A regional seed bank keeps its working samples in capped bottles, thirty to a tote. Staff lift down whole totes to find one sample. The bank needs a gantry picker: a station that takes a tote from the store's roller line, picks out the bottle asked for, and hands it to an operator who stays clear of the moving gantry. Totes wanted whole must leave on the operator's side and be recorded as they pass.

The store is dry, at 5 to 25 °C, with a concrete floor that takes anchors. If power or air fails, nothing may fall. The site supplies the cabinet's place, guarding round the station and a touch panel with a VESA 100 back.

The maker is a general automation builder with machining, fabrication and finishing of its own. It can call on foundries, moulders, extruders and dealers in motion, air and control parts.

| Target | Limit |
|---|---|
| Bottle | 70 diameter x 180 mm; cap 60 x 18 mm; up to 2 kg |
| Tote | 400 x 560 x 255 mm, 4 mm walls and floor, 25 kg full |
| Store's roller line | roller tops 554 mm above the floor |
| Farthest bottle, out of the tote and set down | 20 s |
| Push on a bottle, normal running | 300 N |
| Emergency stop, to EN 60204-1 | 50 mm of horizontal travel |
| Operator's pick-up point | 1 m or more from the moving gantry |
| Room, desk included | 3.7 x 2.8 m, 2.4 m high |
| Mass | 350 kg |
| Supply | 230 V, 2 kW; dry air at 5 bar |
| Volume | 24 a year |
| Works cost, without cabinet | 28,000 euros |

**Design reasoning**

**What the tote asks of the axes**

Thirty bottles stand in 5 x 6 cells at 79 mm pitch. A cell is 76 clear, so a bottle can stand 3 mm off centre. The farthest cell lies 723 mm along the wall from the set-down point. The X axis gets 888 mm between fixed stops and Y gets 550.

The tote's rim is 251 mm above its floor. A lift of 330 carries a bottle over it with 79 to spare.

I estimate 85 kg moving in X and 29 kg in Y, bottle included. Normal acceleration is 2 m/s². An emergency stop takes 5 m/s², which is 85 x 5 = 425 N in X and sets the drive's force and the posts' stiffness.

**Main choices**

| Question | Taken | Also weighed | Why it loses |
|---|---|---|---|
| Carrying the bridge | A rail at each end, four posts | One rail at the wall | 285 N at 775 mm is 221 N m of roll. On two blocks and a 20 mm rail that is about 5.5 kN on each side's balls in each block |
| Driving X | One servo and a cross shaft | Drive at one end | 425 N at 0.5 m yaws the bridge with 212 N m |
| | | Two servos | A second motor, reducer and drive for the same force |
| Lifting | Air cylinder | Servo, screw and brake | Only two heights are needed |
| Holding | Spring-shut fingers | Suction cup | It drops the bottle when air fails |

The cost aim decides for one X servo and for the air cylinder. I put the delivery belt at 558 mm, level with the tote's floor. Picking and setting down then both happen at the cylinder's lower stop.

**Posts and beams**

The posts are 100 x 3 mm square tube. In an emergency stop with the carriage in the middle, each takes 106 N at about 1.1 m and bends 0.12 mm. A 60 x 3 tube would bend 0.6 mm.

The bridge's box beam is 90 x 130 mm aluminium. With 285 N at mid-span it sags 0.015 mm. It weighs about 5 kg; the same section in steel would weigh 15.

The tool hangs 120 mm in front of this beam's middle, a moment of 34 N m. One rail lies under the beam and one on the belt module, 314 mm higher. They take the moment as a pair of 109 N forces.

**Keeping both ends in step**

The 400 W servo gives 1.27 N m. Through a 10:1 reducer and a pinion of 24 mm pitch radius that is 529 N, or 470 N after losses. Normal running needs 170 N. At 500 mm/s the motor turns at about 2,000 rpm.

The cross shaft lies inside the box beam. At each end a 58-tooth wheel spans the height from its pinion down to the rack. The wheel is an idler, so it doesn't change the force.

With half the rated force at the far side, the 18 mm shaft twists by about 0.17 mm at the rack.

Rail and rack seats are milled in one set-up, held to 0.05 mm. Shim packs under the decks set the mesh; each 0.05 step changes backlash by 2 x 0.05 x tan 20° = 0.036 mm. Slots let a rack shift by more than its 6.3 mm tooth pitch, so the two racks can be brought into step.

If braking fails, 85 kg at 0.5 m/s brings 10.6 J. The drive, still pushing 1,400 N over 12 mm, adds 16.8 J. Two 40 J shock absorbers share this.

Y uses a 200 W servo and a toothed belt: 245 N against the 145 N of an emergency stop.

**A lift that cannot press hard**

The cylinder's rod side always has 3 bar. Letting the same air onto the piston's top leaves only the 25 mm rod's area pushing down: 491 x 0.3 = 147 N. The tool's 8 kg brings that to about 225 N.

A floating coupling keeps side load off the rod. The tool runs on two 16 mm guide rods, with ball-bush centres 95 mm apart. A sprung stem gives 25 mm on a collision and trips a switch.

A closed-centre valve and a pilot check valve hold the tool up when power or air fails, for as long as the seals keep the trapped air in.

**Fingers among crowded caps**

Each finger has two prongs at 50° to its stroke, which go down between the neighbouring caps. A jaw's 90 N puts 70 N on each pad. At a friction of 0.4 four pads hold 112 N, against a 20 N bottle. Open prongs stay 11 mm from centred neighbours.

**Totes and bottles on the floor**

Motor rollers move the totes. A pop-up transfer sends whole totes to a branch, under a portal with a camera. The wall line's rollers are 111 mm apart, so three always lie under a tote. A narrow belt takes single bottles to the operator.

**Materials and processes for 24 stations**

| Pieces | Material and process | What it asks of the shape |
|---|---|---|
| Posts, portal, stands | S235 tube, sawn and welded | Straight cuts, vent holes |
| Conveyor frames, straps | S235, laser-cut and bent | Axle and web holes drilled after bending |
| X beams, box beam, module | 6063 extrusion | Screw ports in the section; seats, slots and openings milled afterwards |
| Uprights, decks, back plate | 6061 plate, laser-cut and machined | Seats reached from one face |
| Cylinder caps, fingers | 6061, milled from block | Few set-ups |
| Saddle, hooks, box | 5052, laser-cut and bent | Generous bend radii |
| Racks; wheels and pinions | C45; 42CrMo4, hobbed | Room for the hob to run out |
| Rod bush | Phosphor bronze, turned | One chucking |
| Tote dividers | PP sheet, laser-cut | Flat strips that slot together |

A mould for the dividers would be spread over 24 sets a year, so sheet wins. X beams, box beam and module use only about 113 m of extrusion a year over three dies, which is a one-time charge I accept for their ready-made ports and grooves.

Rails, servos, reducers, gripper, rollers and transfer are bought.

**Leads and hoses**

Gantry cables and air enter by one plug on the near left post. Those for the bridge roll in a chain behind the near beam. One signal cable and the air tube go on through a second chain to the tool's box. Valves, junction board and lead clips sit on the box's door. Conveyor units have their own plugs.

**Building and service**

Posts and beams go up first. The bridge is lowered onto thick shim packs, squared, and the packs are thinned until the mesh is right. Cylinder and gripper follow, then leads, covers and conveyors. The far posts are anchored last, after the bridge has run along and brought the rails parallel.

A hatch in the box beam gives access to the X drive. An opening under the module gives access to the belt clamp.

**Against the brief**

| Target | Verdict |
|---|---|
| 2 kg bottle | Met for lifting: 112 N of grip against 20 N; its swing in an emergency stop is to be tested |
| Tote, 30 bottles, 25 kg | Met; the transfer is rated at 50 kg |
| Whole totes out and recorded | Branch and camera are drawn; recording in passing is to be tested |
| Roller height, VESA 100 | Met: 554 mm; the screen arm has the pattern |
| 20 s | To be tested; by estimate two X moves 3.4, two descents at 100 mm/s 6.6, two lifts 2.6, grip 0.6; 13.2 s |
| 300 N push | Met at 225 N; a failed regulator gives about 325 N |
| 50 mm stop | 25 mm braking plus 10 mm delay; with both axes at full speed 35 x √2 = 49.5 mm; to be tested, and top speed must come down if it is more. The category 1 stop is still to be checked to EN 60204-1 |
| Nothing falls | To be tested; if leakage lets the tool sink, the rod needs a lock, which isn't in the model yet |
| 1 m to operator | Met: 1.1 m, where the belt's sensor stops the bottle |
| Room | Met: 3.32 x 2.51 m, 2.15 m high |
| 350 kg | Met by estimate: 285 kg |
| 230 V, 2 kW; 5 bar | Met: servos 0.6 kW and low-voltage loads about 0.5 kW make 1.1 kW |
| 5 to 25 °C, dry | To be tested |
| 28,000 euros | Not costed, which must be done before release; one X servo, the air lift and sheet dividers serve it |

Weak spots:
- In the outer cells a finger passes the tote's wall by 4 mm. Tote tolerance, stopping scatter and tool play must first be added up against this.
- The left limit switch trips only 5 to 20 mm past the last cells; its true trip point and the axis's overshoot there must be measured.
- Play in the ball bushes is magnified 6.6 times at the bottle.
- The 100 mm bore is far more than lifting needs, and vents 2.6 litres at 3 bar each time. It pulls up with 2,200 N, so a smaller bore has to be worked out.
- The gantry is open, so the site's light curtain must join the stop circuit.

design.py (build123d, millimetres) builds the pieces and their assembly, and ends with product, the parts list, where each made piece names the folder of its shop programs. Its other words: bodies: what moves as one, the first standing still; joins: how the copies of a body hold; joints: a tree, each at 0 in the pose drawn; stops: copies that meet at the end of a range; couples: gears, screws, belts and cables; followers: pushed along until they touch; springs: their two ends; cables: drawn only; order: each copy with the way it comes from, and how far; show: about six seconds of the product at work; stands: false if it is held, hung or bolted down; mounted: what a wall, door or bench holds; beside: lies by the product; yearly: how many are made in a year; spec: the ratings, loads, sizes and flows of such a product; drives: what moves each axis; tools: tool points with their payload; tolerances: datums, sizes and fits that matter, by piece. Part 1 of 5:

FILE: design.py
"""Picking station of a seed vault: a four-post gantry with its conveyors."""

from functools import cache
from math import acos, cos, degrees, pi, radians, sin, tan

from build123d import *


V = Vector
X, Y, Z = V(1, 0, 0), V(0, 1, 0), V(0, 0, 1)
BOTH = (-1, 1)
NEAR, FAR = BOTH
BASE = (Align.CENTER, Align.CENTER, Align.MIN)
CUT = Mode.SUBTRACT


def grid(xs, ys, zs):
    return [V(x, y, z) for y in ys for x in xs for z in zs]


def pair(half, middle=0):
    return (middle - half, middle + half)


def row(count, pitch, middle=0):
    return [middle + (k - (count - 1) / 2) * pitch for k in range(count)]


def circle_of_four(d, z=0):
    return [V(d / 2 * cos(a), d / 2 * sin(a), z) for a in map(radians, (45, 135, 225, 315))]


# ---------------------------------------------------------------- threads
PITCH = {3: 0.5, 4: 0.7, 5: 0.8, 6: 1, 8: 1.25, 10: 1.5, 12: 1.75, 16: 2, 20: 1.5}  # M20 is the fine thread
TAP_DRILL = {3: 2.5, 4: 3.3, 5: 4.2, 6: 5, 8: 6.8, 10: 8.5, 12: 10.2, 16: 14, 20: 18.5}
CLEAR = {3: 3.4, 4: 4.5, 5: 5.5, 6: 6.6, 8: 9, 10: 11, 12: 13}
COUNTERBORE = {4: (8, 4.5), 5: (9.5, 5.5), 6: (11, 6.5)}
CAP_HEAD = {3: (5.5, 2.5), 4: (7, 3), 5: (8.5, 4), 6: (10, 5), 8: (13, 6), 10: (16, 8)}  # head, key
BUTTON_HEAD = {3: (5.7, 2), 4: (7.6, 2.5), 5: (9.5, 3), 6: (10.5, 4), 8: (14, 5)}
NUT = {12: (18, 10.8)}  # across flats, height
LOCK_NUT = {3: (5.5, 2.4, 4), 4: (7, 3.2, 5), 6: (10, 5.2, 7)}  # across flats, thread, height
RIVET_NUT = {4: (6, 11, 6), 5: (7, 13, 8), 6: (9, 16, 9)}  # hole, length, thread
G38, G38_PITCH, G38_DRILL = 16.66, 1.337, 15.25  # ISO 228 G3/8 air port

# ---------------------------------------------------------------- edges
EDGE_BREAK = 0.3  # of cut edges that a hand meets; short ends and seams are brushed by hand before coating

# ---------------------------------------------------------------- posts
SPAN_X, SPAN_Y = 1500, 1000  # post centres
POST, POST_H = 100, 1200
POST_WALL, POST_R = 3, 6
FOOT, FOOT_T = 180, 12
ANCHORS, ANCHOR_D = grid(pair(70), pair(70), [FOOT_T]), 14  # for M12 anchors
NECK_Z, RIDGE, RIDGE_R = 1080, 12, 4  # the head narrows from the neck to a ridge
SPIGOT, SPIGOT_H, SPIGOT_R = 92, 64, 6  # an EN 10219 tube is 92.6 inside at the least
SEAM_R, SEAM_DEPTH = 12, 1.5  # room for the tube's weld bead, which is turned away from the beam
SPIGOT_X = POST / 2 - POST_WALL - SPIGOT / 2  # it lies on the wall that the beam's screws clamp
HEAD_POCKET, HEAD_POCKET_H, HEAD_WEB = (72, 82), 96, 18
ACCESS_D = 15  # key holes for the beam screws
BUFFER_Z, BUFFER_D, BUFFER_L, BUFFER_STUD = 1174, 22, 15, 10
HOLDER_D, HOLDER_L, BUFFER_STROKE = 28, 32, 12  # a red cap stands out of its holder by the stroke
HOLDER_BORE, HOLDER_THREAD, HOLDER_FLATS, HOLDER_FLATS_L = BUFFER_D + 1, 16, 24, 10
ABSORBER_D, ABSORBER_L, ABSORBER_STROKE, ABSORBER_FLATS, ABSORBER_FLATS_L = 20, 70, 13, 18, 6  # M20 x 1.5 shock absorber
ABSORBER_GLAND, ABSORBER_ROD_D, ABSORBER_PISTON, ABSORBER_BUTTON = 14, 6, (12, 6), (17, 5)  # across, long
ABSORBER_SEAT = ABSORBER_L - HOLDER_THREAD + 3  # the post head's thread
PLUG_Z, EARTH_Z, CABLE_OUT_Z, CABLE_HOLE = 200, 300, 978, 32
PLUG_CUT_OUT, PLUG_SCREWS = (35, 60, 6), [(x, z) for x in pair(16) for z in pair(41.5)]  # size 10B bulkhead housing

# ---------------------------------------------------------------- X beams, guides and racks
XB_L, XB_W, XB_H, XB_Z = SPAN_X - POST, 84, 95, 1020
XB_LOBE_R, XB_GROOVE, XB_GROOVE_Z = 16, 20, 71
XB_SLOTS = (27, 54)
XB_WALL, XB_FLOOR, XB_PAD_Y, XB_RAIL_Z = 3.5, 5, 53, 54
XB_PORTS = [(y, z) for half, z in ((33, 9), (26, 82)) for y in pair(half)]
# Profile guides: rail width and height, screw, counterbore depth; block width, length, height, hole pattern
GUIDE = {20: (20, 17.5, 5, 8.5, 44, 77.5, 30, (36, 32)), 15: (15, 15, 4, 5.3, 34, 61.4, 28, (26, 26))}
RAIL_PITCH, RAIL_HOLE = 60, {20: 6, 15: 4.5}  # as the HG rails are sold
SHOULDER = {20: 2.5, 15: 1.5}  # each rail's seat is milled so deep, and leaves the edge that the rail is pushed against
X_RAIL_L, TOP_RAIL_L, LOW_RAIL_L = 1360, 760, 880
MODULE, BACKLASH, PINION_TEETH, WHEEL_TEETH, GEAR_W = 2, 0.1, 24, 58, 16
PINION_R, WHEEL_R = MODULE * PINION_TEETH / 2, MODULE * WHEEL_TEETH / 2
RACK_L, RACK_H, RACK_GAPS = 1392, 20, 221
RACK_SCREWS, RACK_SLOT, RACK_ACCESS_D = row(7, 210), (7, 6.6), 16  # a rack shifts by more than a tooth, to come into step with the other
RACK_SEAT_W, RACK_STOCK = 18, 1  # the groove's floor is extruded so much higher, and milled parallel to the rail's shoulder
WASHER_T = 2  # DIN 7349 and DIN 440 for M5

# ---------------------------------------------------------------- X carriages
DECK_Z, DECK_L, DECK_W, DECK_T = 1150, 468, 190, 12
DECK_X = 126  # its middle, from the box beam's
DECK_SCREWS = grid(pair(197), pair(61), [0])
WHEEL_SLOT = (124, 20)
SHIM, SHIM_SLOT, SHIM_T = 50, 13, 1  # a pack round each deck screw sets the wheel's mesh with the rack: 0 to 2 thick, in steps of 0.05
END_T, END_H, END_GAP = 15, 100, 2
ANGLE_DROP = DECK_T + SHIM_T  # from the deck's top to the angles'
ANGLE_H, ANGLE_W, ANGLE_T = END_H - ANGLE_DROP, 70, 12
END_SCREWS = [(33, -ANGLE_DROP - ANGLE_T / 2), (DECK_W / 2 - ANGLE_T / 2, -70)]  # y, z on either side
END_SUNK_D, END_SUNK = 12, 3.5  # the two screws that face a left post lie flush, and leave its shock absorber the whole stroke
X_BLOCKS = pair(176)
ARM_X, ARM_W, ARM_T, ARM_TOP, ARM_LOW = 114, 60, 3, -23, -183  # chain arm
ARM_SCREWS, ARM_SCREW_Z = pair(15), -33

# ---------------------------------------------------------------- bridge, from the box beam's middle and the decks' top
BRIDGE = V(215, 0, DECK_Z)
CLEAR_Y = 478  # to each upright's inner face
UP_X, UP_H, UP_SLOPE_X, UP_SHOULDER, UP_DEPTH = (-77, 347), 442, 113, 180, 42
UP_OUTLINE = [(UP_X[0], 0), (UP_X[1], 0), (UP_X[1], UP_SHOULDER), (UP_SLOPE_X, UP_H), (UP_X[0], UP_H)]
UP_T, COVER_T, COVER_PLAY = 12, 1.5, 0.2
UP_POCKETS = [[(65, 45), (330, 45), (330, 172), (232, 280), (65, 280)],
              [(-58, 200), (35, 200), (35, 280), (-58, 280)],
              [(25, 320), (170, 320), (170, 350), (106, 422), (25, 422)]]
UP_POCKET_H, UP_POCKET_R = 7, 12
UP_FOOT_SCREWS, UP_DOWELS, DOWEL_D = (-55, 55, 185, 315), (85, 250), 5
DOWEL_SEAT, DOWEL_SLOT = DOWEL_D + 0.02, 2  # in the deck the first dowel has a hole, and the second a slot toward it
COVER_SCREWS = [(1, 0.6), (2, 0.5), (3, 0.3), (4, 0.17), (4, 0.75)]  # edge of the outline, share along it
STRIKER, STRIKER_OUT = (20, 28, 36), (16, 8)  # the left one meets its holder before the end plate meets the post
STRIKER_X = [x + end * (out - STRIKER[0] / 2) for end, x, out in zip(BOTH, UP_X, STRIKER_OUT)]
X_RANGE = [end * ((SPAN_X - POST - STRIKER[0]) / 2 - HOLDER_L) - BRIDGE.X - x for end, x in zip(BOTH, STRIKER_X)]  # from holder to holder
STRIKER_Y = CLEAR_Y + UP_T + STRIKER[1] / 2
WHEEL_Z = XB_Z + XB_GROOVE_Z + RACK_H - MODULE + WHEEL_R - DECK_Z
SHAFT_Z = WHEEL_Z + WHEEL_R + PINION_R
X_MOTOR_Z = SHAFT_Z + 2 * PINION_R
SHAFT_BAR, SHAFT_D, SHAFT_END_D, SHAFT_L, KEY, KEY_L = 18, 15, 14, 1032, 5, 16  # DIN 6885 key
KEY_IN, KEY_OUT = 3, 2.3  # DIN 6885 depths in shaft and hub
WHEEL_HOLES = (70, 6, 22)  # circle, count, size
HUB_D, HUB_L, BOSS_D, BOSS_L = 32, 8, 19, 2
BOSS_NOTCH = 6  # opens a pinion's boss where the keyway runs out
BEARING = {"6002": (15, 20.4, 32, 9), "6902": (15, 19.2, 28, 7)}  # bore, inner ring, outside, width
RING_PRESS = 0.02  # of the outer rings in their seats
RING_SLIP, RING_FLOAT = 0.02, 1.5  # the cross shaft's far bearing slides in its seat, by so much either way
AXLE_SPACER, AXLE_HEAD, AXLE_L, AXLE_THREAD, AXLE_WASHER = 4, 3, 29, 18, 4
BEAM_W, BEAM_H, BEAM_Z, BEAM_WALL, BEAM_BOSS = 90, 130, 122, 3.5, 14
BEAM_PORTS = [(x, z) for x in pair(BEAM_W / 2 - BEAM_BOSS / 2) for z in pair(BEAM_H / 2 - BEAM_BOSS / 2)]
RAIL_SEAT = 11  # wall under a size 15 rail
BEAM_RIB_W, BEAM_SEAT_Z = 24, -BEAM_H / 2 - 1  # the rib under the beam carries the low rail
UP_CABLE_HOLES = {"inlet": (300, 72, 36), "trough": (200, 68, 24), "beam": (32, 122, 14), "hood": (182, 304, 14)}  # x, z, d
HATCH, HATCH_AT, HATCH_OPENING = (248, 100, 2), V(BEAM_W / 2, -352, 7), (224, 84, 8)  # the X drive comes out here
HATCH_SCREWS = grid([0], pair(118), pair(25))
BRIDGE_BOARD = (190, 160)
Y_BUFFER = (50, 225)

# Servo motors (60 flange, pilot 50, holes on 70) and planetary reducers (pilot 40, M5 on 52)
SERVO, SERVO_PILOT, SERVO_PCD, SERVO_FLANGE, SERVO_L = 60, 50, 70, 8, {200: 73, 400: 91}
REDUCER_L, REDUCER_PILOT, REDUCER_PCD, REDUCER_SHAFT, RATIO = 77, 40, 52, 38, 10
REDUCER_KEY_Z = 22

# ---------------------------------------------------------------- Y module, from the middle of its underside
MOD_X, MOD_Z, MOD_W, MOD_H, MOD_SLOT = -15, 300, 44, 118, 14
MOD_WALL, MOD_BOSS, MOD_LIP, MOD_PAD_H, MOD_RAIL_Z = 4, 11, 8, 85, 70
MOD_PAD_X = MOD_W / 2 - MOD_WALL + RAIL_SEAT
MOD_PORTS = [(x, z) for x in pair(16) for z in (MOD_BOSS / 2, 108)]
PULLEY_Y, PULLEY_Z, PULLEY_TEETH, BELT_PITCH, PULLEY_D = -430, 40, 30, 5, 46.6  # HTD 5M
WINDOW_D, REDUCER_FACE_D, BELT_W, BELT_T = 64, 62, 20, 1.5  # the belt's back, without its teeth
IDLER_TEETH, IDLER_D, IDLER_FLANGE_D, IDLER_W, IDLER_SLEEVE_D = 24, 37, 43, 24, 19
IDLER_Y, IDLER_Z = 423, PULLEY_Z + (PULLEY_D - IDLER_D) / 2  # with 10 of take-up
TENSION_W, TENSION_Y, TENSION_TOP, TENSION_GAP, TENSION_FLOOR, TENSION_BACK = 35, (-24, 45), 13, 25, -24, 19
TENSION_FOOT, TENSION_R, BELT_GROOVE = 6, 5.5, BELT_W + 0.4
TENSION_SCREWS, IDLER_SCREW_X = pair(8), (TENSION_W + TENSION_GAP) / 4
CARRIER_L, CARRIER_W, CARRIER_T, FIN_T, CLAMP_T = 80, 34, 12, 10, 6
CLAMP_SCREWS, FIN_SCREWS = grid(pair(13.5), pair(28), [0]), pair(25)
SERVICE = (35, 160, 6)  # opening in the middle of the underside: the belt's ends are laid in their clamp here
SERVICE_COVER, SERVICE_SCREWS = (38, 190, 2), grid([0], pair(88), [0])
HOOD_OUTLINE, HOOD_DEPTH = [(16, 286), (205, 286), (205, 334), (169, 374), (16, 374)], 81.5
HOOD_POSTS = [(32, 297), (193, 326)]

# ---------------------------------------------------------------- Y carriage, from the Z axis
Y_POSE, Y_HALF = 30, 275
Z_AXIS_X = 120  # from the box beam's middle
WRAP_T, WRAP_R, WRAP_GAP = 6, 10, 4  # saddle and hooks
SADDLE_L, SADDLE_LIP, SADDLE_LEG_Z, TOP_BLOCKS = 180, 12, 40, pair(55)
HOOK_L, HOOKS, HOOK_EAR, HOOK_EAR_SCREW, HOOK_SCREWS = 120, pair(128), 57, 39, pair(35)
BACK_X, BACK_T = MOD_X + MOD_PAD_X + GUIDE[15][6] + WRAP_T, 10
BACK_Z = BEAM_Z + BEAM_SEAT_Z - GUIDE[15][6]
HOOK_TOP = BEAM_Z + BEAM_H / 2 + WRAP_GAP
SADDLE_TOP = MOD_Z + MOD_H + WRAP_GAP
BACK_WINDOWS = [(-130, 125, 70, 130), (0, 190, 76, 240), (130, 125, 70, 130)]  # y, z, width, height
BOX_X, BOX_Y, BOX_Z, BOX_TOP = 124, 172, 1190, 1705
BOX_T, BOX_R, LID_T, DOOR_T = 4, 5, 15, 3
LID_ROOM = 0.7  # between the box's back and its top and floor
BOX_H, DOOR_X = BOX_TOP - BOX_Z, BOX_X / 2 - DOOR_T
BOX_SCREWS = [(y, z) for y in pair(60) for z in (40, 280)]
LID_SCREWS, DOOR_SCREWS = pair(22), pair(35)
BOX_INLET, DOOR_INLET = (30, 460, 25), (-62, 152, 28)
VALVES, VALVES_AT, VALVE_SCREWS = (24, 60, 100), (45, 390), pair(38)
BOX_BOARD = (46, 240)
LOOP_X, LOOP_Z = 41, 75  # the tool's tube and lead roll in a loop between crosshead and door: its plane, and its bend's middle
CLIP_HOLE, CLIP_W, CLIP_WALL, CLIP_X, LOOP_EYE, CABLE_EYE = 4.8, 8, 2, 53, 10, 7  # push-in clips on the door
LOOP_CLIP = V(LOOP_X, -38.5, 265)  # holds the loop's fixed end
HIGH_CLIP, LOW_CLIP, PLUG_CLIP = V(CLIP_X, 18, 318), V(CLIP_X, -18, 24), V(CLIP_X, BOX_BOARD[0], 125)  # keep the fixed leads out of the loop's way
BOARD, BOARD_HOLES, STANDOFF_D, STANDOFF_UP = (100, 56, 1.6), grid(pair(45), pair(23), [0]), 4.2, 5
SOCKETS = {"in": V(43, 0), "on": V(-43, 0), "valves": V(30.75, 21), **{k: V(x, -21) for k, x in enumerate(row(3, 18, -8))}}

# ---------------------------------------------------------------- cylinder, from the box's top
CYL_H, REAR_CAP_H, FRONT_CAP_H, BARREL_D, TIE_D = 440, 50, 18, 112, 14
TIE_RODS = grid(pair(44), pair(68), [0])
BORE, ROD_D, STROKE, Z_POSE = 100, 25, 330, 60
FRONT_SEAT, REAR_SEAT, BUMPER_T, PISTON_H = 3, 10, 5, 45
BARREL_Z = FRONT_CAP_H - FRONT_SEAT
BARREL_L = CYL_H - REAR_CAP_H + REAR_SEAT - BARREL_Z
SEAL_RING, SEAL_GROOVE = (104, 2), (2.6, 1.5)
GLAND_D, GLAND_H, BUSH_D, BUSH_FLANGE, BUSH_FLANGE_T = 45, 30, 35, 40, 4
ROD_SEAL_Z, ROD_GROOVE = (7, 30), (30, 3.4)  # wiper and pressure seal
BUSH_SEAL_Z, BUSH_PRESS, BUSH_LEAD = 19, 0.06, 1
PISTON_D = 99
PISTON_GROOVES = {"band": (9, 10, 97), "magnet": (22.5, 5, 90), "seal": (35, 4.5, 88)}  # z, width, root
BUMPER_D, BUMPER_GAP = (42, 56), 6  # the gap lets the air into the ring while the piston lies on it
FRONT_PORT, REAR_PORT, REAR_PORT_Z, AIR_WAY, PORT_WAY = V(38, 0, 0), V(25, 30, 0), 32, 8, 10
ROD_L, ROD_TOP, ROD_END = 392, 22, 22  # M16 into the piston, M20 x 1.5 at the end
ROD_FLATS, ROD_FLATS_L = 22, 10  # for a spanner
TIE_IN, TIE_OUT, TIE_THREAD = 24, 30, 62
REED_Z = [BARREL_Z + BUMPER_T + PISTON_GROOVES["magnet"][0] + z for z in (0, STROKE)]  # level with the magnet at both stops
PILOT_PORT = V(0, 11.5, 20)  # of the check valve in the front port
COUPLING_D, COUPLING_H = 40, 43
CROSSHEAD, GUIDE_RODS, GUIDE_ROD_D, GUIDE_ROD_IN = (56, 156, 80), pair(58), 16, 10
GUIDE_ROD_L = BOX_H - 2 * (LID_T - GUIDE_ROD_IN) - 0.4  # with end play
BUSHING, BUSH_SPACER = (28, 37), (22, 27.9, 58)  # LM16UU, and the sleeve between two of them
BUSH_STACK = 2 * BUSHING[1] + BUSH_SPACER[2]
EAR_H, EAR_GAP = BUSH_STACK + 3, 60  # the crosshead's ears hold two bushes each, and rise on both sides of the coupling
KEEPERS, CROSS_WAY_Z, CROSS_WAY_D, STEM_IN = pair(39), 32, 14, 5
LEAD_BUSH_L, TRIP_LEAD_Y = 10, 4.5  # a bush in the cross way holds the loop's moving end

# ---------------------------------------------------------------- tool
STEM_D, STEM_L, FLANGE = 50, 391, (66, 100, 8)
STEM_BORE, STEM_PCD, PLUNGER_D, PLUNGER_L, PLUNGER_BORE, PLUNGER_PCD = 26, 38, 30, 85, 14, 22
GIVE, STEM_SEAT, DOG_Z = 25, 110, 35  # sprung travel on a collision, more than the prongs dip past a cap's top
GRIPPER, JAW_H, JAW_Y, GRIP_RANGE = (60, 86, 35), 6, (10, 34), (-1, 15)
GRIPPER_SCREWS, FINGER_SCREWS = grid(pair(24), pair(36), [0]), grid(pair(7), [20], [0])
GRIPPER_PORT, GRIPPER_FITTING_H = V(0, -1.5, 0), 14  # M5, under the plunger's bore
JAW_W, FINGER_T, FINGER_H, FINGER_Y, PRONG_T, PRONG_TURN, PAD = 28, 8, 30, 12, 6, 50, (16, 16, 2)
TRIP, TRIP_Y, TRIP_SCREWS, TRIP_SLOT_W = (22, 10, GIVE - 1), 31.5, pair(7), 5
BOTTLE_D, BOTTLE_H, CAP_D, CAP_H = 70, 180, 60, 18

# ---------------------------------------------------------------- troughs, chains and switches
TROUGH_T = 2
XT_L, XT_W, XT_WALL, XT_LIP, XT_Z = 1460, 106, 50, 16, 950
XT_SCREWS = [(717, z) for z in (16, 38)]
X_BRAKING = 35  # the bridge's way from a limit switch's middle to the shock absorbers' caps
X_LIMITS = [BRIDGE.X + DECK_X + ARM_X + x + end * (ARM_W / 2 - BUFFER_STROKE - X_BRAKING) for end, x in zip(BOTH, X_RANGE)]
X_SWITCHES, X_SWITCH_Y = (X_LIMITS[0], -260, X_LIMITS[1]), 34  # the middle one is the home switch
YT_X, YT_Z, YT_WALL, YT_SCREWS = (152, 219), 15, 28, (172, 202)
Y_SWITCHES, Y_SWITCH_X = (-345, -305, 345), 168
SWITCH, SWITCH_H, SWITCH_SCREWS = (30, 18), {"X": 32, "Y": 20}, pair(10)
CHAIN_H, CHAIN_PITCH, CHAIN_WALL, CHAIN_FOOT, CHAIN_FOOT_L = 24, 20, 2.5, 3.2, 40
X_CHAIN = dict(radius=63, width=45, upper=100, lower=440, ear=4, side=1)  # each radius is 7.8 diameters of the chain's thickest cable
Y_CHAIN = dict(radius=55, width=24, upper=172, lower=200, ear=3, side=-1)
X_CHAIN_BEND, Y_CHAIN_BEND, X_LANES, Y_LANES = 530, 127, row(4, 9.8), pair(4.5)
X_CHAIN_FIX = X_CHAIN_BEND - X_CHAIN["lower"] + CHAIN_FOOT_L / 2
Y_CHAIN_FIX = Y_POSE + Y_CHAIN_BEND - Y_CHAIN["lower"] + CHAIN_FOOT_L / 2
CHAIN_SCREWS, CHAIN_SCREW_Z, CHAIN_FOOT_SCREWS = (10, 40), 13, pair(10)

# ---------------------------------------------------------------- roller conveyors
FRAME_Z, FRAME_H, FRAME_W, FRAME_T = 507, 45, 35, 3
ROLLER_Z, ROLLER_D, AXLE_D, AXLE_HOLE, ROLLER_END = 538, 32, 8, 8.3, 4
AXLE_STUB, MOTOR_STUB, MOTOR_HEX, MOTOR_HOLE = 8, 10, 8, 9.5  # a motor roller's axle ends in a hexagon
TORQUE_PLATE, TORQUE_TOP, TORQUE_SCREWS = (52, 31.5, 3), 7.5, grid(pair(18), [-18], [0])  # from the axle
GUARD_H, GUARD_DEPTH, GUARD_GAP, GUARD_PEGS = 23, 34, 4, pair(18)  # fills a roller belt's loop
ROLLER_BELTS, ROLLER_BELT, ROLLER_GROOVE_D = (14, 26), (6, 2), 27  # from the tube's end
WALL = dict(turn=0, belts=FAR, ends=(-1855, 145), inner=(-285, 343), first=62, pitch=111, count=18, motor=4, stands=(-1790, 100))
BRANCH = dict(turn=90, belts=NEAR, ends=(-1858, -325), inner=(92, 510), first=-385, pitch=104, count=15, motor=1, stands=(-1820, -440))
VENT_D = 4  # lets the air out of a tube as it is welded
LEG, LEG_WALL, LEG_Z, BRACE_Z, LEG_PLATE, LEG_SCREWS = 35, 2, 20, 62, (72, 35, 5), pair(27)
FOOT_PAD_D, FOOT_PAD_T, FOOT_ANCHOR = 32, 4, 36  # a levelling foot's tab takes an M8 anchor
STRAPS, STRAP_W, STRAP_T, STRAP_DROP = (-368, -164, -25), 40, 5, 60
# Transfer and stopper, from the straps' top on the conveyor's middle line. Both blades lie under a tote at the stopper, and under one before the branch
TRANSFER_BLADES, TRANSFER_SCREWS, TRANSFER_LIFT, TRANSFER_PLATE = (-417, -115), pair(150), 10, (252, 380, 14)
TRANSFER_HOUSING, TRANSFER_BORE, TRANSFER_PINS, TRANSFER_YOKE_Z = (150, 240, 50), 50, pair(95), (54, 60)
TRANSFER_BELT, TRANSFER_NOSES, TRANSFER_MOTOR = (16, 2), [(-272, 85), (232, 85)], (205, 42)
STOPPER, STOPPER_SCREWS, STOPPER_BLADE, STOPPER_STROKE = (32, 60, 66), pair(22), (10, 30), 30
PISTON_T, ROD_SIZE, UNIT_PLAY = 8, 16, 0.1
TOTE_GUIDE_X, TOTE_GUIDE_T, TOTE_GUIDE_UP, TOTE_GUIDE_SCREWS, TOTE_PLAY = (-330, -100), 12, 12, (-590, -390, -140), 15
FLARE_L, FLARE_ANGLE = 300, 10  # the guide's lead-in
TOTE_EYE_X, BRANCH_EYE_X, TOTE_EYE, EDGE_SCREWS = -70, -1490, (50, 18, 30), pair(18)  # each eye stands on a frame and looks at the tote's side
TOTE, TOTE_AT, TOTE_WALL, TOTE_FLOOR = (400, 560, 255), V(-387, -5, ROLLER_Z + ROLLER_D / 2), 4, 4
DIVIDERS, CELL, DIVIDER_H, DIVIDER_T = (4, 7), 79, 155, 3  # 5 x 6 equal cells and a free strip at each end for the tool flange

# ---------------------------------------------------------------- narrow belt
NB_X, NB_DRUMS, NB_TOP, NB_W, NB_T = 335, (-1888, -77), 558, 100, 2
DRUM_D, DRUM_L, BED_W, BED_H, BED_T, BED_PAST, BED_NOTCH = 50, 110, 140, 34, 2, 22, 30
NB_LEGS, NB_LEG, NB_LEG_R, NB_LEG_SCREWS = (-1862, -103), (15, 10), 12, (528, 544)
FENCE_X, FENCE_Z, FENCE_D, FENCE_Y = pair(58), 592, 8, (-1860, -130)
FENCE_HOLE, FENCE_POST_THREAD = FENCE_D + 0.2, 12
FENCE_POSTS, FENCE_POST_D, FENCE_DIP, FENCE_R, FENCE_TAIL = row(6, 300, -1090), 12, 35, 40, 20
BELT_EYE, BELT_EYE_AT = (32, 12, 20), V(FENCE_X[1], NB_DRUMS[0] + 150, 0)  # stops the belt when a bottle arrives

# ---------------------------------------------------------------- portal, screens and desk
PORTAL_AT, PORTAL_W, PORTAL_H, PORTAL_TUBE = V(-323, -1168, 0), 736, 1290, 60
PORTAL_WALL, PORTAL_R, PORTAL_FOOT, PORTAL_ANCHOR = 3, 4, (60, 140, 12), 55
CAMERA, CAMERA_Y, CAMERA_SCREWS = (300, 36, 22), 14, pair(130)
SCREEN, SCREEN_AT, SCREEN_TURN, SCREEN_TILT = (305, 245, 28), V(-657, -1686, 783), 36, 16
SCREEN_VESA = grid(pair(50), pair(50), [0])  # VESA 100
SCREEN_ARM_T, SCREEN_ARM_W = 5, 130
SCREEN_BASE, SCREEN_BASE_SCREWS = [(-90, 6), (160, 6), (211, 83), (185, 102), (-90, 44)], [(151, 26), (190, 80)]
DESK, DESK_AT, DESK_T, DESK_LEG = (848, 615, 750), V(1041, -1533, 0), 15, (50, 25)
MONITOR, MONITOR_AT, MONITOR_Z = (715, 478, 30), V(1054, -1500, DESK[2]), 140
KEYBOARD, KEYBOARD_AT = (410, 120, 12), V(1105, -1730, DESK[2])
STOP_BOX_AT, STOP_BOX_SCREWS = V(700, -1790, DESK[2]), grid([0], pair(24), [0])


# ================================================================ features that many pieces share
def on(point, way, x=None):
    """A place whose z points the given way."""
    return Plane(origin=point, z_dir=way, x_dir=x).location


def across_x(x=0):
    """A sketch plane with y to the right and z up; it extrudes toward +x."""
    return Plane.YZ.offset(x)


def across_y(y=0):
    """A sketch plane with x to the right and z up; it extrudes toward -y."""
    return Plane.XZ.offset(-y)


def outline(corners, radius=0):
    """A polygon; a corner's third number is its own radius."""
    with BuildSketch() as sketch:
        Polygon(*[c[:2] for c in corners], align=None)
        for c in corners:
            if r := c[2] if len(c) > 2 else radius:
                fillet(sketch.vertices().sort_by_distance((*c[:2], 0))[0], r)
    face = sketch.face()
    return face if face.normal_at().Z > 0 else -face


def mirrored(half):
    """The corners of one side, followed by those of the other."""
    return half + [(-c[0], *c[1:]) for c in reversed(half)]


def shifted(corners, gaps, closed=True):
    """The corners after each edge has moved to its left by its gap."""
    points = [V(*c) for c in corners]
    edges = list(zip(points, points[1:] + points[:1] * closed))
    lines = [(a + Z.cross(b - a).normalized() * gap, (b - a).normalized()) for (a, b), gap in zip(edges, gaps)]
    met = [p + u * ((q - p).cross(w).Z / u.cross(w).Z) for (p, u), (q, w) in zip(lines[-1:] * closed + lines, lines[not closed:])]
    ends = met if closed else [lines[0][0], *met, lines[-1][0] + edges[-1][1] - edges[-1][0]]
    return [(p.X, p.Y) for p in ends]


def bent(middle, t, r):
    """The section of sheet t thick, bent with inside radius r along its middle line."""
    p = [V(*c) for c in middle]
    lefts = [(b - a).cross(c - b).Z > 0 for a, b, c in zip(p, p[1:], p[2:])]
    sides = []
    for side in (1, -1):
        radii = [0, *[r if left == (side > 0) else r + t for left in lefts], 0]
        sides.append([(*c, radius) for c, radius in zip(shifted(middle, [side * t / 2] * len(p), False), radii)])
    return outline(sides[0] + sides[1][::-1])


def pan(corners, heights, t, plane=Plane.XY, raised=0):
    """Sheet with an upturned flange on each edge that has a height; flanges stop short of v = raised."""
    floor = shifted(corners, [2 * t * bool(h) for h in heights])
    extrude(plane * outline(floor), t)
    reliefs = []
    for k, h in enumerate(heights):
        if h:
            a, b = (V(u, max(v, raised) if raised else v) for u, v in (floor[k], floor[(k + 1) % len(floor)]))
            along = (b - a).normalized()
            section = Plane(origin=a, x_dir=Z.cross(along), z_dir=along)
            lead, tail = (t * bool(heights[(k + s) % len(floor)]) for s in (-1, 1))  # corner reliefs run through the bend
            extrude(plane * (section.offset(lead) * bent([(1, t / 2), (-1.5 * t, t / 2), (-1.5 * t, h)], t, t)), (b - a).length - lead - tail)
            extrude(plane * (section * outline([(-2 * t, 2 * t), (-t, 2 * t), (-t, h), (-2 * t, h)])), (b - a).length)
            reliefs += [plane.from_local_coords(b)] * bool(tail)
    if reliefs:
        drilled([p - plane.z_dir for p in reliefs], plane.z_dir, 1.4 * t, t + 2)


def drilled(spots, way, d, depth, mode=CUT):
    with Locations(*[on(p, way) for p in spots]):
        Cylinder(d / 2, depth, align=BASE, mode=mode)


def boss(spots, way, d, height):
    drilled(spots, way, d, height, Mode.ADD)


def tapped(spots, way, size, depth):
    """A blind thread; the tap drill goes three pitches further."""
    drilled(spots, way, size, depth)
    drilled(spots, way, TAP_DRILL[size], depth + 3 * PITCH[size])


def counterbored(spots, way, size, depth):
    drilled(spots, way, CLEAR[size], depth)
    drilled(spots, way, *COUNTERBORE[size])


def countersunk(spots, way, size, depth):
    drilled(spots, way, CLEAR[size], depth)
    with Locations(*[on(p, way) for p in spots]):
        Cone(1.12 * size, size / 2, 0.62 * size, align=BASE, mode=CUT)


def seat(spots, way, d, depth, lead=0.5):
    """A bore with a lead-in."""
    drilled(spots, way, d, depth)
    with Locations(*[on(p, way) for p in spots]):
        Cone(d / 2 + lead, d / 2, lead, align=BASE, mode=CUT)


def block(xs, ys, zs, mode=Mode.ADD):
    with Locations((min(xs), min(ys), min(zs))):
        Box(abs(xs[1] - xs[0]), abs(ys[1] - ys[0]), abs(zs[1] - zs[0]), align=Align.MIN, mode=mode)


def turned(profile):
    """Revolves corners (radius, z) about the z axis."""
    revolve(Plane.XZ * outline(profile), Axis.Z)


def hexagon(across, z0, z1, mode=Mode.ADD):
    extrude(Plane.XY.offset(z0) * outline([(across / 2 / cos(pi / 6) * cos(k * pi / 3), across / 2 / cos(pi / 6) * sin(k * pi / 3)) for k in range(6)]), z1 - z0, mode=mode)


def square_tube(size, wall, r):
    with BuildSketch() as sketch:
        RectangleRounded(size, size, r)
        RectangleRounded(size - 2 * wall, size - 2 * wall, r - wall, mode=CUT)
    return sketch.sketch


def keyway(spot, way, along, depth):
    """A DIN 6885 seat for the key, sunk into a shaft at a spot on its skin."""
    with BuildSketch(Plane(origin=spot, z_dir=way, x_dir=along)) as sketch:
        SlotOverall(KEY_L, KEY)
    extrude(sketch.sketch, depth, mode=CUT)


def gear(teeth):
    """Involute teeth of 20 degrees, the first on +x."""
    pitch = MODULE * teeth / 2
    base, root, tip = pitch * cos(radians(20)), pitch - 1.25 * MODULE, pitch + MODULE
    involute = lambda r: tan(acos(min(base / r, 1))) - acos(min(base / r, 1))
    half = lambda r: (pi * MODULE / 2 - BACKLASH) / (2 * pitch) + involute(pitch) - involute(r)
    polar = lambda r, a: (r * cos(a), r * sin(a))
    foot, spread = root + 0.3 * MODULE, 0.22 * MODULE / root
    edges = []
    for a in (2 * pi * k / teeth for k in range(teeth)):
        for s in BOTH:
            edges.append(Edge.make_line(polar(root, a + s * (half(foot) + spread)), polar(foot, a + s * half(foot))))
            edges.append(Edge.make_three_point_arc(*[polar(r, a + s * half(r)) for r in (foot, pitch, tip)]))
        edges.append(Edge.make_three_point_arc(*[polar(tip, a + s * half(tip)) for s in (-1, 0, 1)]))
        edges.append(Edge.make_line(polar(root, a + half(foot) + spread), polar(root, a + 2 * pi / teeth - half(foot) - spread)))
    face = Face(Wire(edges))
    return face if face.normal_at().Z > 0 else -face


def rail_holes(length):
    return row(int((length - 40) // RAIL_PITCH) + 1, RAIL_PITCH)


def block_holes(size, z=0):
    along, across = GUIDE[size][7]
    return grid(pair(along / 2), pair(across / 2), [z])


# ================================================================ frame
@cache
def make_foot():
    with BuildPart() as foot:
        with BuildSketch():
            RectangleRounded(FOOT, FOOT, 3)
        extrude(amount=FOOT_T)
        drilled([*ANCHORS, Z * FOOT_T], -Z, ANCHOR_D, FOOT_T)  # the middle one vents the post
    return foot.part


def post(trough_side=0, cables=False):
    """The X beam meets the +x wall."""
    with BuildPart() as tube:
        extrude(Plane.XY.offset(FOOT_T) * square_tube(POST, POST_WALL, POST_R), NECK_Z - FOOT_T)
        for side, d in ((-1, ACCESS_D), (1, CLEAR[8])):
            drilled([V(side * POST / 2, y, XB_Z + z) for y, z in XB_PORTS[:2]], X * -side, d, POST_WALL)
        face, inward = trough_side * POST / 2, Y * -trough_side
        if trough_side:
            drilled([V(SPAN_X / 2 - x, face, XT_Z + z) for x, z in XT_SCREWS], inward, RIVET_NUT[6][0], POST_WALL)
        if cables:
            drilled([V(0, face, CABLE_OUT_Z)], inward, CABLE_HOLE, POST_WALL)
            with BuildSketch(across_y(face)):
                with Locations((0, PLUG_Z)):
                    RectangleRounded(*PLUG_CUT_OUT)
            extrude(amount=POST_WALL, dir=inward, mode=CUT)
            drilled([V(x, face, PLUG_Z + z) for x, z in PLUG_SCREWS], inward, RIVET_NUT[4][0], POST_WALL)
            drilled([V(0, face, EARTH_Z)], inward, RIVET_NUT[6][0], POST_WALL)
    return tube.part


@cache
def make_post():
    return post()


@cache
def make_trough_post():
    return post(-1)


@cache
def make_cable_post():
    return post(1, cables=True)


@cache
def make_post_head():
    """Stands on the post at z = 0."""
    rise = POST_H - NECK_Z
    with BuildPart() as head:
        with BuildSketch(across_x(-POST / 2)) as ogive:
            with BuildLine():
                for s in BOTH:
                    TangentArc((s * POST / 2, 0), (s * RIDGE / 2, rise), tangent=(0, 1))
                Line((-RIDGE / 2, rise), (RIDGE / 2, rise))
                Line((-POST / 2, 0), (POST / 2, 0))
            make_face()
            fillet(ogive.vertices().group_by(Axis.Y)[-1], RIDGE_R)
        extrude(amount=POST)
        with BuildSketch():
            with Locations((SPIGOT_X, 0)):
                RectangleRounded(SPIGOT, SPIGOT, SPIGOT_R)
            with Locations((SPIGOT_X - SPIGOT / 2 + SEAM_DEPTH - SEAM_R, 0)):
                Circle(SEAM_R, mode=CUT)
        extrude(amount=-SPIGOT_H)
        chamfer(head.edges().group_by(Axis.Z)[0], 1)
        with BuildSketch(Plane.XY.offset(-SPIGOT_H)):
            with Locations((POST / 2 - HEAD_WEB - HEAD_POCKET[0] / 2, 0)):
                RectangleRounded(*HEAD_POCKET, 12)
        extrude(amount=HEAD_POCKET_H, mode=CUT)
        screws = [V(-POST / 2, y, XB_Z + z - NECK_Z) for y, z in XB_PORTS]
        drilled(screws, X, ACCESS_D, POST - HEAD_WEB)
        drilled(screws, X, CLEAR[8], POST)
        tapped([V(POST / 2, 0, BUFFER_Z - NECK_Z)], -X, ABSORBER_D, ABSORBER_SEAT)
    return head.part


@cache
def make_buffer_holder():
    """Locks the shock absorber in the post head at z = 0. The cap sinks into it, and its rim is the bridge's fixed stop."""
    r, thread, bore = HOLDER_D / 2, ABSORBER_D / 2, HOLDER_BORE / 2
    with BuildPart() as holder:
        turned([(thread, 0), (r - 0.5, 0), (r, 0.5), (r, HOLDER_L - 0.5), (r - 0.5, HOLDER_L),
                (bore + 0.5, HOLDER_L), (bore, HOLDER_L - 0.5), (bore, HOLDER_THREAD), (thread, HOLDER_THREAD)])
        for s in BOTH:
            block((s * HOLDER_FLATS / 2, s * HOLDER_D), pair(r), (0, HOLDER_FLATS_L), CUT)
    return holder.part


def x_beam_section():
    """As extruded: two round ridges with the rack's groove between them, two T-slots in front and the rail's pad behind."""
    w, g, inner, raw = XB_W / 2, XB_GROOVE / 2, XB_W / 2 - XB_WALL, XB_PAD_Y + SHOULDER[20]
    slots = [(-w + dy, z + dz) for z in XB_SLOTS[::-1] for dy, dz in ((0, 4), (2.5, 4), (2.5, 6.5), (7, 6.5), (7, -6.5), (2.5, -6.5), (2.5, -4), (0, -4))]
    pad = [(w, XB_RAIL_Z - 14, 1), (raw, XB_RAIL_Z - 14, 1), (raw, XB_RAIL_Z + 14, 1), (w, XB_RAIL_Z + 14, 1)]
    top = mirrored([(w, XB_H, XB_LOBE_R), (g, XB_H, XB_LOBE_R / 2), (g, XB_GROOVE_Z + RACK_STOCK, 1)])
    roof = mirrored([(g + XB_WALL, XB_GROOVE_Z + 2), (g + XB_WALL, XB_GROOVE_Z - XB_FLOOR)])
    room = [(-24, XB_WALL), (24, XB_WALL), (24, 17), (inner, 17), (inner, XB_GROOVE_Z + 2), *roof, (-inner, XB_GROOVE_Z + 2),
            (-inner, XB_SLOTS[1] + 10), (10.5 - w, XB_SLOTS[1] + 10), (10.5 - w, 17), (-24, 17)]
    with BuildSketch() as section:
        add(outline([(-w, 0, 3), (w, 0, 3), *pad, *top, *slots]))
        add(outline(room, 2), mode=CUT)
        with Locations(*XB_PORTS):
            Circle(TAP_DRILL[8] / 2, mode=CUT)
    return section.face()


@cache
def make_x_beam():
    with BuildPart() as beam:
        extrude(across_x() * x_beam_section(), XB_L / 2, both=True)
        block(pair(XB_L / 2), (XB_PAD_Y, XB_PAD_Y + SHOULDER[20]), (XB_RAIL_Z - GUIDE[20][0] / 2, XB_H), CUT)
        block(pair(XB_L / 2), pair(RACK_SEAT_W / 2), (XB_GROOVE_Z, XB_H), CUT)
        for end in BOTH:
            drilled([V(end * XB_L / 2, y, z) for y, z in XB_PORTS], X * -end, 8, 26)
        drilled(grid(rail_holes(X_RAIL_L), [XB_PAD_Y], [XB_RAIL_Z]), -Y, 5, XB_PAD_Y - XB_W / 2 + XB_WALL)
        with BuildSketch(Plane.XY.offset(XB_GROOVE_Z)):
            with Locations(*[(x, 0) for x in RACK_SCREWS]):
                SlotCenterToCenter(*RACK_SLOT)
        extrude(amount=-XB_FLOOR, mode=CUT)
        drilled(grid(RACK_SCREWS, [0], [0]), Z, RACK_ACCESS_D, XB_WALL)
    return beam.part


@cache
def make_rack():
    """A gap between two teeth lies at x = 0."""
    half = lambda height: pi * MODULE / 4 + BACKLASH / 2 + height * tan(radians(20))
    gaps = [(x + s * half(h), RACK_H - MODULE + h) for x in row(RACK_GAPS, pi * MODULE)
            for s, h in ((1, MODULE), (1, -1.25 * MODULE), (-1, -1.25 * MODULE), (-1, MODULE))]
    with BuildPart() as rack:
        extrude(across_y() * outline([(-RACK_L / 2, RACK_H), (-RACK_L / 2, 0), (RACK_L / 2, 0), (RACK_L / 2, RACK_H), *sorted(gaps, reverse=True)]), GEAR_W / 2, both=True)
        tapped(grid(RACK_SCREWS, [0], [0]), Z, 5, 10.5)
    return rack.part


# ================================================================ X carriages, from the middle of the deck's top
UPRIGHT_LINE = SPAN_Y / 2 - CLEAR_Y - UP_T / 2  # the upright's plate stands so far inside the deck's middle
DECK_DOWELS = [V(x - DECK_X, UPRIGHT_LINE, 0) for x in UP_DOWELS]

@cache
def make_deck():
    """As on the near side; the far deck is this one turned over."""
    with BuildPart() as deck:
        with BuildSketch():
            Rectangle(DECK_L, DECK_W)
            with Locations((-DECK_X, 0)):
                RectangleRounded(*WHEEL_SLOT, 6, mode=CUT)
            with Locations(DECK_DOWELS[1]):
                SlotCenterToCenter(DOWEL_SLOT, DOWEL_SEAT, mode=CUT)
        extrude(amount=-DECK_T)
        drilled(DECK_SCREWS, -Z, CLEAR[10], DECK_T)
        drilled([V(x - DECK_X, UPRIGHT_LINE, 0) for x in UP_FOOT_SCREWS], -Z, CLEAR[6], DECK_T)
        drilled(DECK_DOWELS[:1], -Z, DOWEL_SEAT, DECK_T)
        drilled([V(x - DECK_X, SPAN_Y / 2 - STRIKER_Y, 0) for x in STRIKER_X], -Z, CLEAR[8], DECK_T)
    return deck.part


def side_angle(side):
    """Its corner lies on the x axis; the flat leg points to the X beam."""
    inward = -side
    with BuildPart() as angle:
        legs = [(0, 0), (ANGLE_W, 0), (ANGLE_W, -ANGLE_T), (ANGLE_T, -ANGLE_T), (ANGLE_T, -ANGLE_H), (0, -ANGLE_H)]
        extrude(across_x() * outline([(inward * y, z) for y, z in legs]), DECK_L / 2, both=True)
        drilled([p - Y * side * DECK_W / 2 for p in DECK_SCREWS if p.Y * side > 0], -Z, 10, ANGLE_T)
        for end in BOTH:
            tapped([V(end * DECK_L / 2, inward * (DECK_W / 2 - y), z + ANGLE_DROP) for y, z in END_SCREWS], X * -end, 6, 21)
        if side == FAR:
            rail_z = XB_Z + XB_RAIL_Z - DECK_Z + ANGLE_DROP
            counterbored([V(x + p.X, 0, rail_z + p.Y) for x in X_BLOCKS for p in block_holes(20)], -Y, 5, ANGLE_T)
            drilled([V(ARM_X + x, 0, ARM_SCREW_Z + ANGLE_DROP) for x in ARM_SCREWS], -Y, 5, ANGLE_T)
    return angle.part


@cache
def make_side_angle():
    return side_angle(NEAR)


@cache
def make_guide_angle():
    return side_angle(FAR)


@cache
def make_end_plate():
    w, beam, top = DECK_W / 2, XB_W / 2 + END_GAP, XB_Z + XB_H + END_GAP - DECK_Z
    rail_y, rail_z = XB_PAD_Y + GUIDE[20][1] + END_GAP, XB_Z + XB_RAIL_Z + 14 + END_GAP - DECK_Z
    ridges = mirrored([(-beam, top, XB_LOBE_R + END_GAP), (END_GAP - XB_GROOVE / 2, top, 3), (END_GAP - XB_GROOVE / 2, top - 4, 1)])
    with BuildPart() as plate:
        shape = [(w, -END_H, 6), (w, 0, 2), (-w, 0, 2), (-w, -END_H, 6), (-beam, -END_H, 3), *ridges, (beam, rail_z, 1), (rail_y, rail_z, 3), (rail_y, -END_H, 3)]
        extrude(across_x() * outline(shape), END_T / 2, both=True)
        drilled([V(END_T / 2, s * y, z) for y, z in END_SCREWS for s in BOTH], -X, CLEAR[6], END_T)
        drilled([V(-END_T / 2, s * y, z) for y, z in END_SCREWS for s in BOTH if y < POST / 2], X, END_SUNK_D, END_SUNK)
    return plate.part


# ================================================================ bridge
def cover_screws(gap=0):
    """Spots (x, z) on the uprights' outline, moved in by gap, and the way out of each."""
    spots = []
    for edge, share in COVER_SCREWS:
        a, b = (V(x, 0, z) for x, z in (UP_OUTLINE[edge], UP_OUTLINE[(edge + 1) % len(UP_OUTLINE)]))
        out = Y.cross(b - a).normalized()
        spots.append((a + (b - a) * share - out * gap, out))
    return spots


def shaft_seat(side):
    """Size and depth: the near bearing locates the cross shaft, and the far one floats."""
    _, _, outside, width = BEARING["6002"]
    return (outside - RING_PRESS, width) if side == NEAR else (outside + RING_SLIP, width + RING_FLOAT)


def upright(side):
    """The inner face lies at y = 0; gears, cables and board sit on the other, under the cover."""
    inward, edge = Y * -side, COVER_T + COVER_PLAY
    face = lambda spots: [V(x, side * UP_T, z) for x, z in spots]
    with BuildPart() as plate:
        extrude(across_y() * outline(shifted(UP_OUTLINE, [0, edge, edge, edge, edge]), 2), UP_T, dir=-inward)
        for pocket in UP_POCKETS:
            extrude(across_y(side * UP_T) * outline(pocket, UP_POCKET_R), UP_POCKET_H, dir=inward, mode=CUT)
        counterbored(face((x, BEAM_Z + z) for x, z in BEAM_PORTS), inward, 6, UP_T)
        counterbored(face((MOD_X + x, MOD_Z + z) for x, z in MOD_PORTS), inward, 5, UP_T)
        seat(face([(0, SHAFT_Z)]), inward, *shaft_seat(side))
        drilled(face([(0, SHAFT_Z)]), inward, 26, UP_T)
        seat(face([(0, WHEEL_Z)]), inward, SHAFT_D, UP_T)
        drilled(face([Y_BUFFER]), inward, 6, UP_T)
        drilled(face((x, YT_Z + YT_WALL - 10) for x in YT_SCREWS), inward, 5, UP_T)
        tapped(grid(UP_FOOT_SCREWS, [side * UP_T / 2], [0]), Z, 6, 16)
        drilled(grid(UP_DOWELS, [side * UP_T / 2], [0]), Z, DOWEL_D, 13)
        for spot, out in cover_screws(edge):
            tapped([spot + Y * side * UP_T / 2], -out, 4, 10)
        if side == FAR:
            drilled(face((MOD_X + x, MOD_Z + IDLER_Z) for x in TENSION_SCREWS), inward, CLEAR[5], UP_T)
        else:
            drilled(face([(0, X_MOTOR_Z)]), inward, REDUCER_PILOT + 0.02, UP_T)
            counterbored(face((p.X, X_MOTOR_Z + p.Y) for p in circle_of_four(REDUCER_PCD)), inward, 5, UP_T)
            for x, z, d in UP_CABLE_HOLES.values():
                drilled(face([(x, z)]), inward, d, UP_T)
            drilled(face(HOOD_POSTS), inward, 5, UP_T)
            drilled(face((BRIDGE_BOARD[0] + p.X, BRIDGE_BOARD[1] + p.Y) for p in BOARD_HOLES), inward, STANDOFF_D, UP_T)
    return plate.part


@cache
def make_near_upright():
    return upright(NEAR)


@cache
def make_far_upright():
    return upright(FAR)


def cover(side, brushed):
    """Same origin as its upright. The flanges lap over the plate's edges and end above the strikers."""
    corners = [(side * x, max(z, 0.5)) for x, z in UP_OUTLINE]
    heights = [0] + [UP_DEPTH] * 4
    if side == NEAR:
        corners, heights = corners[1::-1] + corners[:1:-1], heights
    with BuildPart() as shell:
        pan(corners, heights, COVER_T, Plane(origin=Y * side * UP_DEPTH, x_dir=X * side, z_dir=Y * -side), raised=STRIKER[2] + 1)
        for spot, out in cover_screws():
            drilled([spot + Y * side * UP_T / 2], -out, CLEAR[4], COVER_T)
        if brushed:
            rims = shell.edges().filter_by_position(Axis.Y, -0.1, 0.1)
            foot = shell.edges().group_by(Axis.Z)[0].filter_by(Axis.X)
            chamfer(rims + foot, EDGE_BREAK)
    return shell.part


@cache
def make_near_cover(brushed=True):
    return cover(NEAR, brushed)


@cache
def make_far_cover(brushed=True):
    return cover(FAR, brushed)


@cache
def make_striker():
    with BuildPart() as striker:
        with BuildSketch():
            Rectangle(*STRIKER[:2])
        extrude(amount=STRIKER[2])
        tapped([V()], Z, 8, 16)
    return striker.part


def box_beam_section():
    """As extruded."""
    w, h, b, rib, raw = BEAM_W / 2, BEAM_H / 2, BEAM_BOSS, BEAM_RIB_W / 2, BEAM_SEAT_Z - SHOULDER[15]
    room = mirrored([(rib, BEAM_SEAT_Z + RAIL_SEAT), (rib, BEAM_WALL - h), (w - b, BEAM_WALL - h), (w - b, b - h), (w - BEAM_WALL, b - h),
                     (w - BEAM_WALL, h - b), (w - b, h - b), (w - b, h - BEAM_WALL)])
    with BuildSketch() as section:
        add(outline(mirrored([(rib, raw, 1), (rib, -h, 1), (w, -h), (w, h)]), 3))
        add(outline(room, 2), mode=CUT)
        with Locations(*BEAM_PORTS):
            Circle(TAP_DRILL[6] / 2, mode=CUT)
    return section.face()


@cache
def make_box_beam():
    with BuildPart() as beam:
        extrude(across_y() * box_beam_section(), CLEAR_Y, both=True)
        block((-GUIDE[15][0] / 2, BEAM_RIB_W), pair(CLEAR_Y), (BEAM_SEAT_Z - SHOULDER[15], BEAM_SEAT_Z), CUT)
        for end in BOTH:
            drilled([V(x, end * CLEAR_Y, z) for x, z in BEAM_PORTS], Y * -end, 6, 23)
        drilled(grid([0], rail_holes(LOW_RAIL_L), [BEAM_SEAT_Z]), Z, 4, RAIL_SEAT)
        with BuildSketch(across_x(HATCH_AT.X)):
            with Locations((HATCH_AT.Y, HATCH_AT.Z)):
                RectangleRounded(*HATCH_OPENING)
        extrude(amount=-BEAM_WALL, mode=CUT)
        drilled([HATCH_AT + p for p in HATCH_SCREWS], -X, 3, BEAM_WALL)
    return beam.part


@cache
def make_hatch():
    with BuildPart() as hatch:
        with BuildSketch(across_x()):
            RectangleRounded(*HATCH[:2], 6)
        extrude(amount=HATCH[2])
        countersunk([p + X * HATCH[2] for p in HATCH_SCREWS], -X, 3, HATCH[2])
    return hatch.part


@cache
def make_pinion():
    """The boss at z = 0 bears on a bearing's inner ring; the keyway lies toward +x."""
    length = BOSS_L + GEAR_W + HUB_L
    with BuildPart() as pinion:
        extrude(Plane.XY.offset(BOSS_L) * gear(PINION_TEETH), GEAR_W)
        boss([V()], Z, BOSS_D, BOSS_L)
        boss([Z * (BOSS_L + GEAR_W)], Z, HUB_D, HUB_L)
        block((0, BOSS_D), pair(BOSS_NOTCH / 2), (0, BOSS_L), CUT)
        seat([V()], Z, SHAFT_END_D, length)
        block((0, SHAFT_END_D / 2 + KEY_OUT), pair(KEY / 2), (0, length), CUT)
        drilled([Z * (length - HUB_L / 2)], -X, 4, HUB_D / 2)
    return pinion.part


@cache
def make_wheel():
    _, _, outside, width = BEARING["6902"]
    with BuildPart() as wheel:
        extrude(gear(WHEEL_TEETH), GEAR_W)
        seat([Z * GEAR_W], -Z, outside - RING_PRESS, 2 * width)
        drilled([V()], Z, outside - 4, GEAR_W)
        with PolarLocations(WHEEL_HOLES[0] / 2, WHEEL_HOLES[1]):
            Hole(WHEEL_HOLES[2] / 2)
    return wheel.part


@cache
def make_wheel_axle():
    r, head = SHAFT_D / 2 - 0.005, BOSS_D / 2
    with BuildPart() as axle:
        turned([(0, 0), (r - 0.5, 0), (r, 0.5), (r, AXLE_L), (head, AXLE_L), (head, AXLE_L + AXLE_HEAD - 0.5), (head - 0.5, AXLE_L + AXLE_HEAD), (0, AXLE_L + AXLE_HEAD)])
        tapped([V()], Z, 8, AXLE_THREAD)
    return axle.part


@cache
def make_axle_spacer():
    with BuildPart() as spacer:
        turned([(SHAFT_D / 2 + 0.1, 0), (BOSS_D / 2, 0), (BOSS_D / 2, AXLE_SPACER), (SHAFT_D / 2 + 0.1, AXLE_SPACER)])
    return spacer.part


@cache
def make_cross_shaft():
    r, end, shoulder = SHAFT_D / 2 + 0.005, SHAFT_END_D / 2 - 0.01, CLEAR_Y + UP_T - 0.5
    seat_end = CLEAR_Y + UP_T - BEARING["6002"][3]
    half = [(SHAFT_BAR / 2, seat_end), (r, seat_end), (r, shoulder - 0.8), (end, shoulder), (end, SHAFT_L / 2 - 0.5), (end - 0.5, SHAFT_L / 2), (0, SHAFT_L / 2)]
    with BuildPart() as shaft:
        turned(half + [(x, -z) for x, z in reversed(half)])
        for s in BOTH:
            keyway(V(SHAFT_END_D / 2, 0, s * (CLEAR_Y + REDUCER_KEY_Z)), -X, Z, KEY_IN)
    return shaft.part


def module_section():
    """As extruded, closed; the slot and the seats are milled afterwards."""
    w, inner, raw = MOD_W / 2, MOD_W / 2 - MOD_WALL, MOD_PAD_X + SHOULDER[15]
    skin = [(-w, 0, 2), (raw, 0, 2), (raw, MOD_PAD_H, 1), (w, MOD_PAD_H + raw - w, 1), (w, MOD_H, 4), (-w, MOD_H, 4)]
    room = mirrored([(w - MOD_BOSS - 0.5, MOD_WALL), (w - MOD_BOSS - 0.5, MOD_BOSS), (inner, MOD_BOSS), (inner, MOD_H - 2 * MOD_LIP),
                     (w - MOD_BOSS - 0.5, MOD_H - 2 * MOD_LIP), (w - MOD_BOSS - 0.5, MOD_H - MOD_WALL)])
    with BuildSketch() as section:
        add(outline(skin))
        add(outline(room, 1), mode=CUT)
        with Locations(*MOD_PORTS):
            Circle(TAP_DRILL[5] / 2, mode=CUT)
    return section.face()


@cache
def make_module():
    pulley = V(0, PULLEY_Y, PULLEY_Z)
    with BuildPart() as module:
        extrude(across_y() * module_section(), CLEAR_Y, both=True)
        block(pair(MOD_SLOT / 2), pair(CLEAR_Y), (MOD_H - MOD_LIP, MOD_H), CUT)
        block((MOD_PAD_X, MOD_PAD_X + SHOULDER[15]), pair(CLEAR_Y), (MOD_RAIL_Z - GUIDE[15][0] / 2, MOD_H), CUT)
        drilled([pulley + X * MOD_PAD_X], X, REDUCER_FACE_D, SHOULDER[15])
        for end in BOTH:
            drilled([V(x, end * CLEAR_Y, z) for x, z in MOD_PORTS], Y * -end, 5, 17)
        drilled(grid([MOD_PAD_X], rail_holes(TOP_RAIL_L), [MOD_RAIL_Z]), -X, 4, RAIL_SEAT)
        drilled([pulley], -X, WINDOW_D, MOD_W / 2)
        drilled([pulley], X, REDUCER_PILOT + 0.02, MOD_PAD_X)
        counterbored([pulley + V(MOD_PAD_X - RAIL_SEAT, p.X, p.Y) for p in circle_of_four(REDUCER_PCD)], X, 5, RAIL_SEAT)
        with BuildSketch():
            RectangleRounded(*SERVICE)
        extrude(amount=MOD_BOSS + 1, mode=CUT)
        drilled(SERVICE_SCREWS, Z, 3, MOD_WALL)
    return module.part


@cache
def make_service_cover():
    with BuildPart() as cover:
        with BuildSketch():
            RectangleRounded(*SERVICE_COVER[:2], 4)
        extrude(amount=SERVICE_COVER[2])
        countersunk(SERVICE_SCREWS, Z, 3, SERVICE_COVER[2])
    return cover.part


@cache
def make_tension_block():
    """Round the idler's axis. It slides on the module's two ledges, its foot between them."""
    ledge, foot = MOD_BOSS - IDLER_Z, MOD_W / 2 - MOD_BOSS - 1
    with BuildPart() as slider:
        block(pair(TENSION_W / 2), TENSION_Y, (ledge, TENSION_TOP))
        block(pair(foot), TENSION_Y, (ledge - TENSION_FOOT, ledge))
        gap = mirrored([(TENSION_GAP / 2, TENSION_Y[0]), (TENSION_GAP / 2, TENSION_Y[1] - TENSION_BACK, TENSION_R)])
        extrude(Plane.XY.offset(TENSION_FLOOR) * outline(gap), TENSION_TOP - TENSION_FLOOR, mode=CUT)
        drilled([X * -TENSION_W / 2], X, SHAFT_D, TENSION_W)
        drilled(grid(TENSION_SCREWS, [TENSION_Y[1]], [0]), -Y, 5, TENSION_BACK + TENSION_R)
        drilled([V(IDLER_SCREW_X, 0, TENSION_TOP)], -Z, 3, TENSION_TOP)
    return slider.part


@cache
def make_idler_shaft():
    r, end = SHAFT_D / 2 - 0.005, TENSION_W / 2 - 0.2
    half = [(r, end - 0.5), (r - 0.5, end), (0, end)]
    with BuildPart() as shaft:
        turned(half + [(x, -z) for x, z in reversed(half)])
    return shaft.part


FIN_H = MOD_H + WRAP_GAP - PULLEY_Z - PULLEY_D / 2


@cache
def make_belt_carrier():
    """The belt's upper strand lies in the groove at z = 0; the fin reaches through the module's slot."""
    half = [(BELT_GROOVE / 2, BELT_T), (BELT_GROOVE / 2, 0), (CARRIER_W / 2, 0), (CARRIER_W / 2, CARRIER_T), (FIN_T / 2, CARRIER_T), (FIN_T / 2, FIN_H)]
    with BuildPart() as carrier:
        extrude(across_y() * outline(mirrored(half)), CARRIER_L / 2, both=True)
        drilled(CLAMP_SCREWS, Z, 4, CARRIER_T)
        tapped(grid([0], FIN_SCREWS, [FIN_H]), -Z, 5, 13)
    return carrier.part
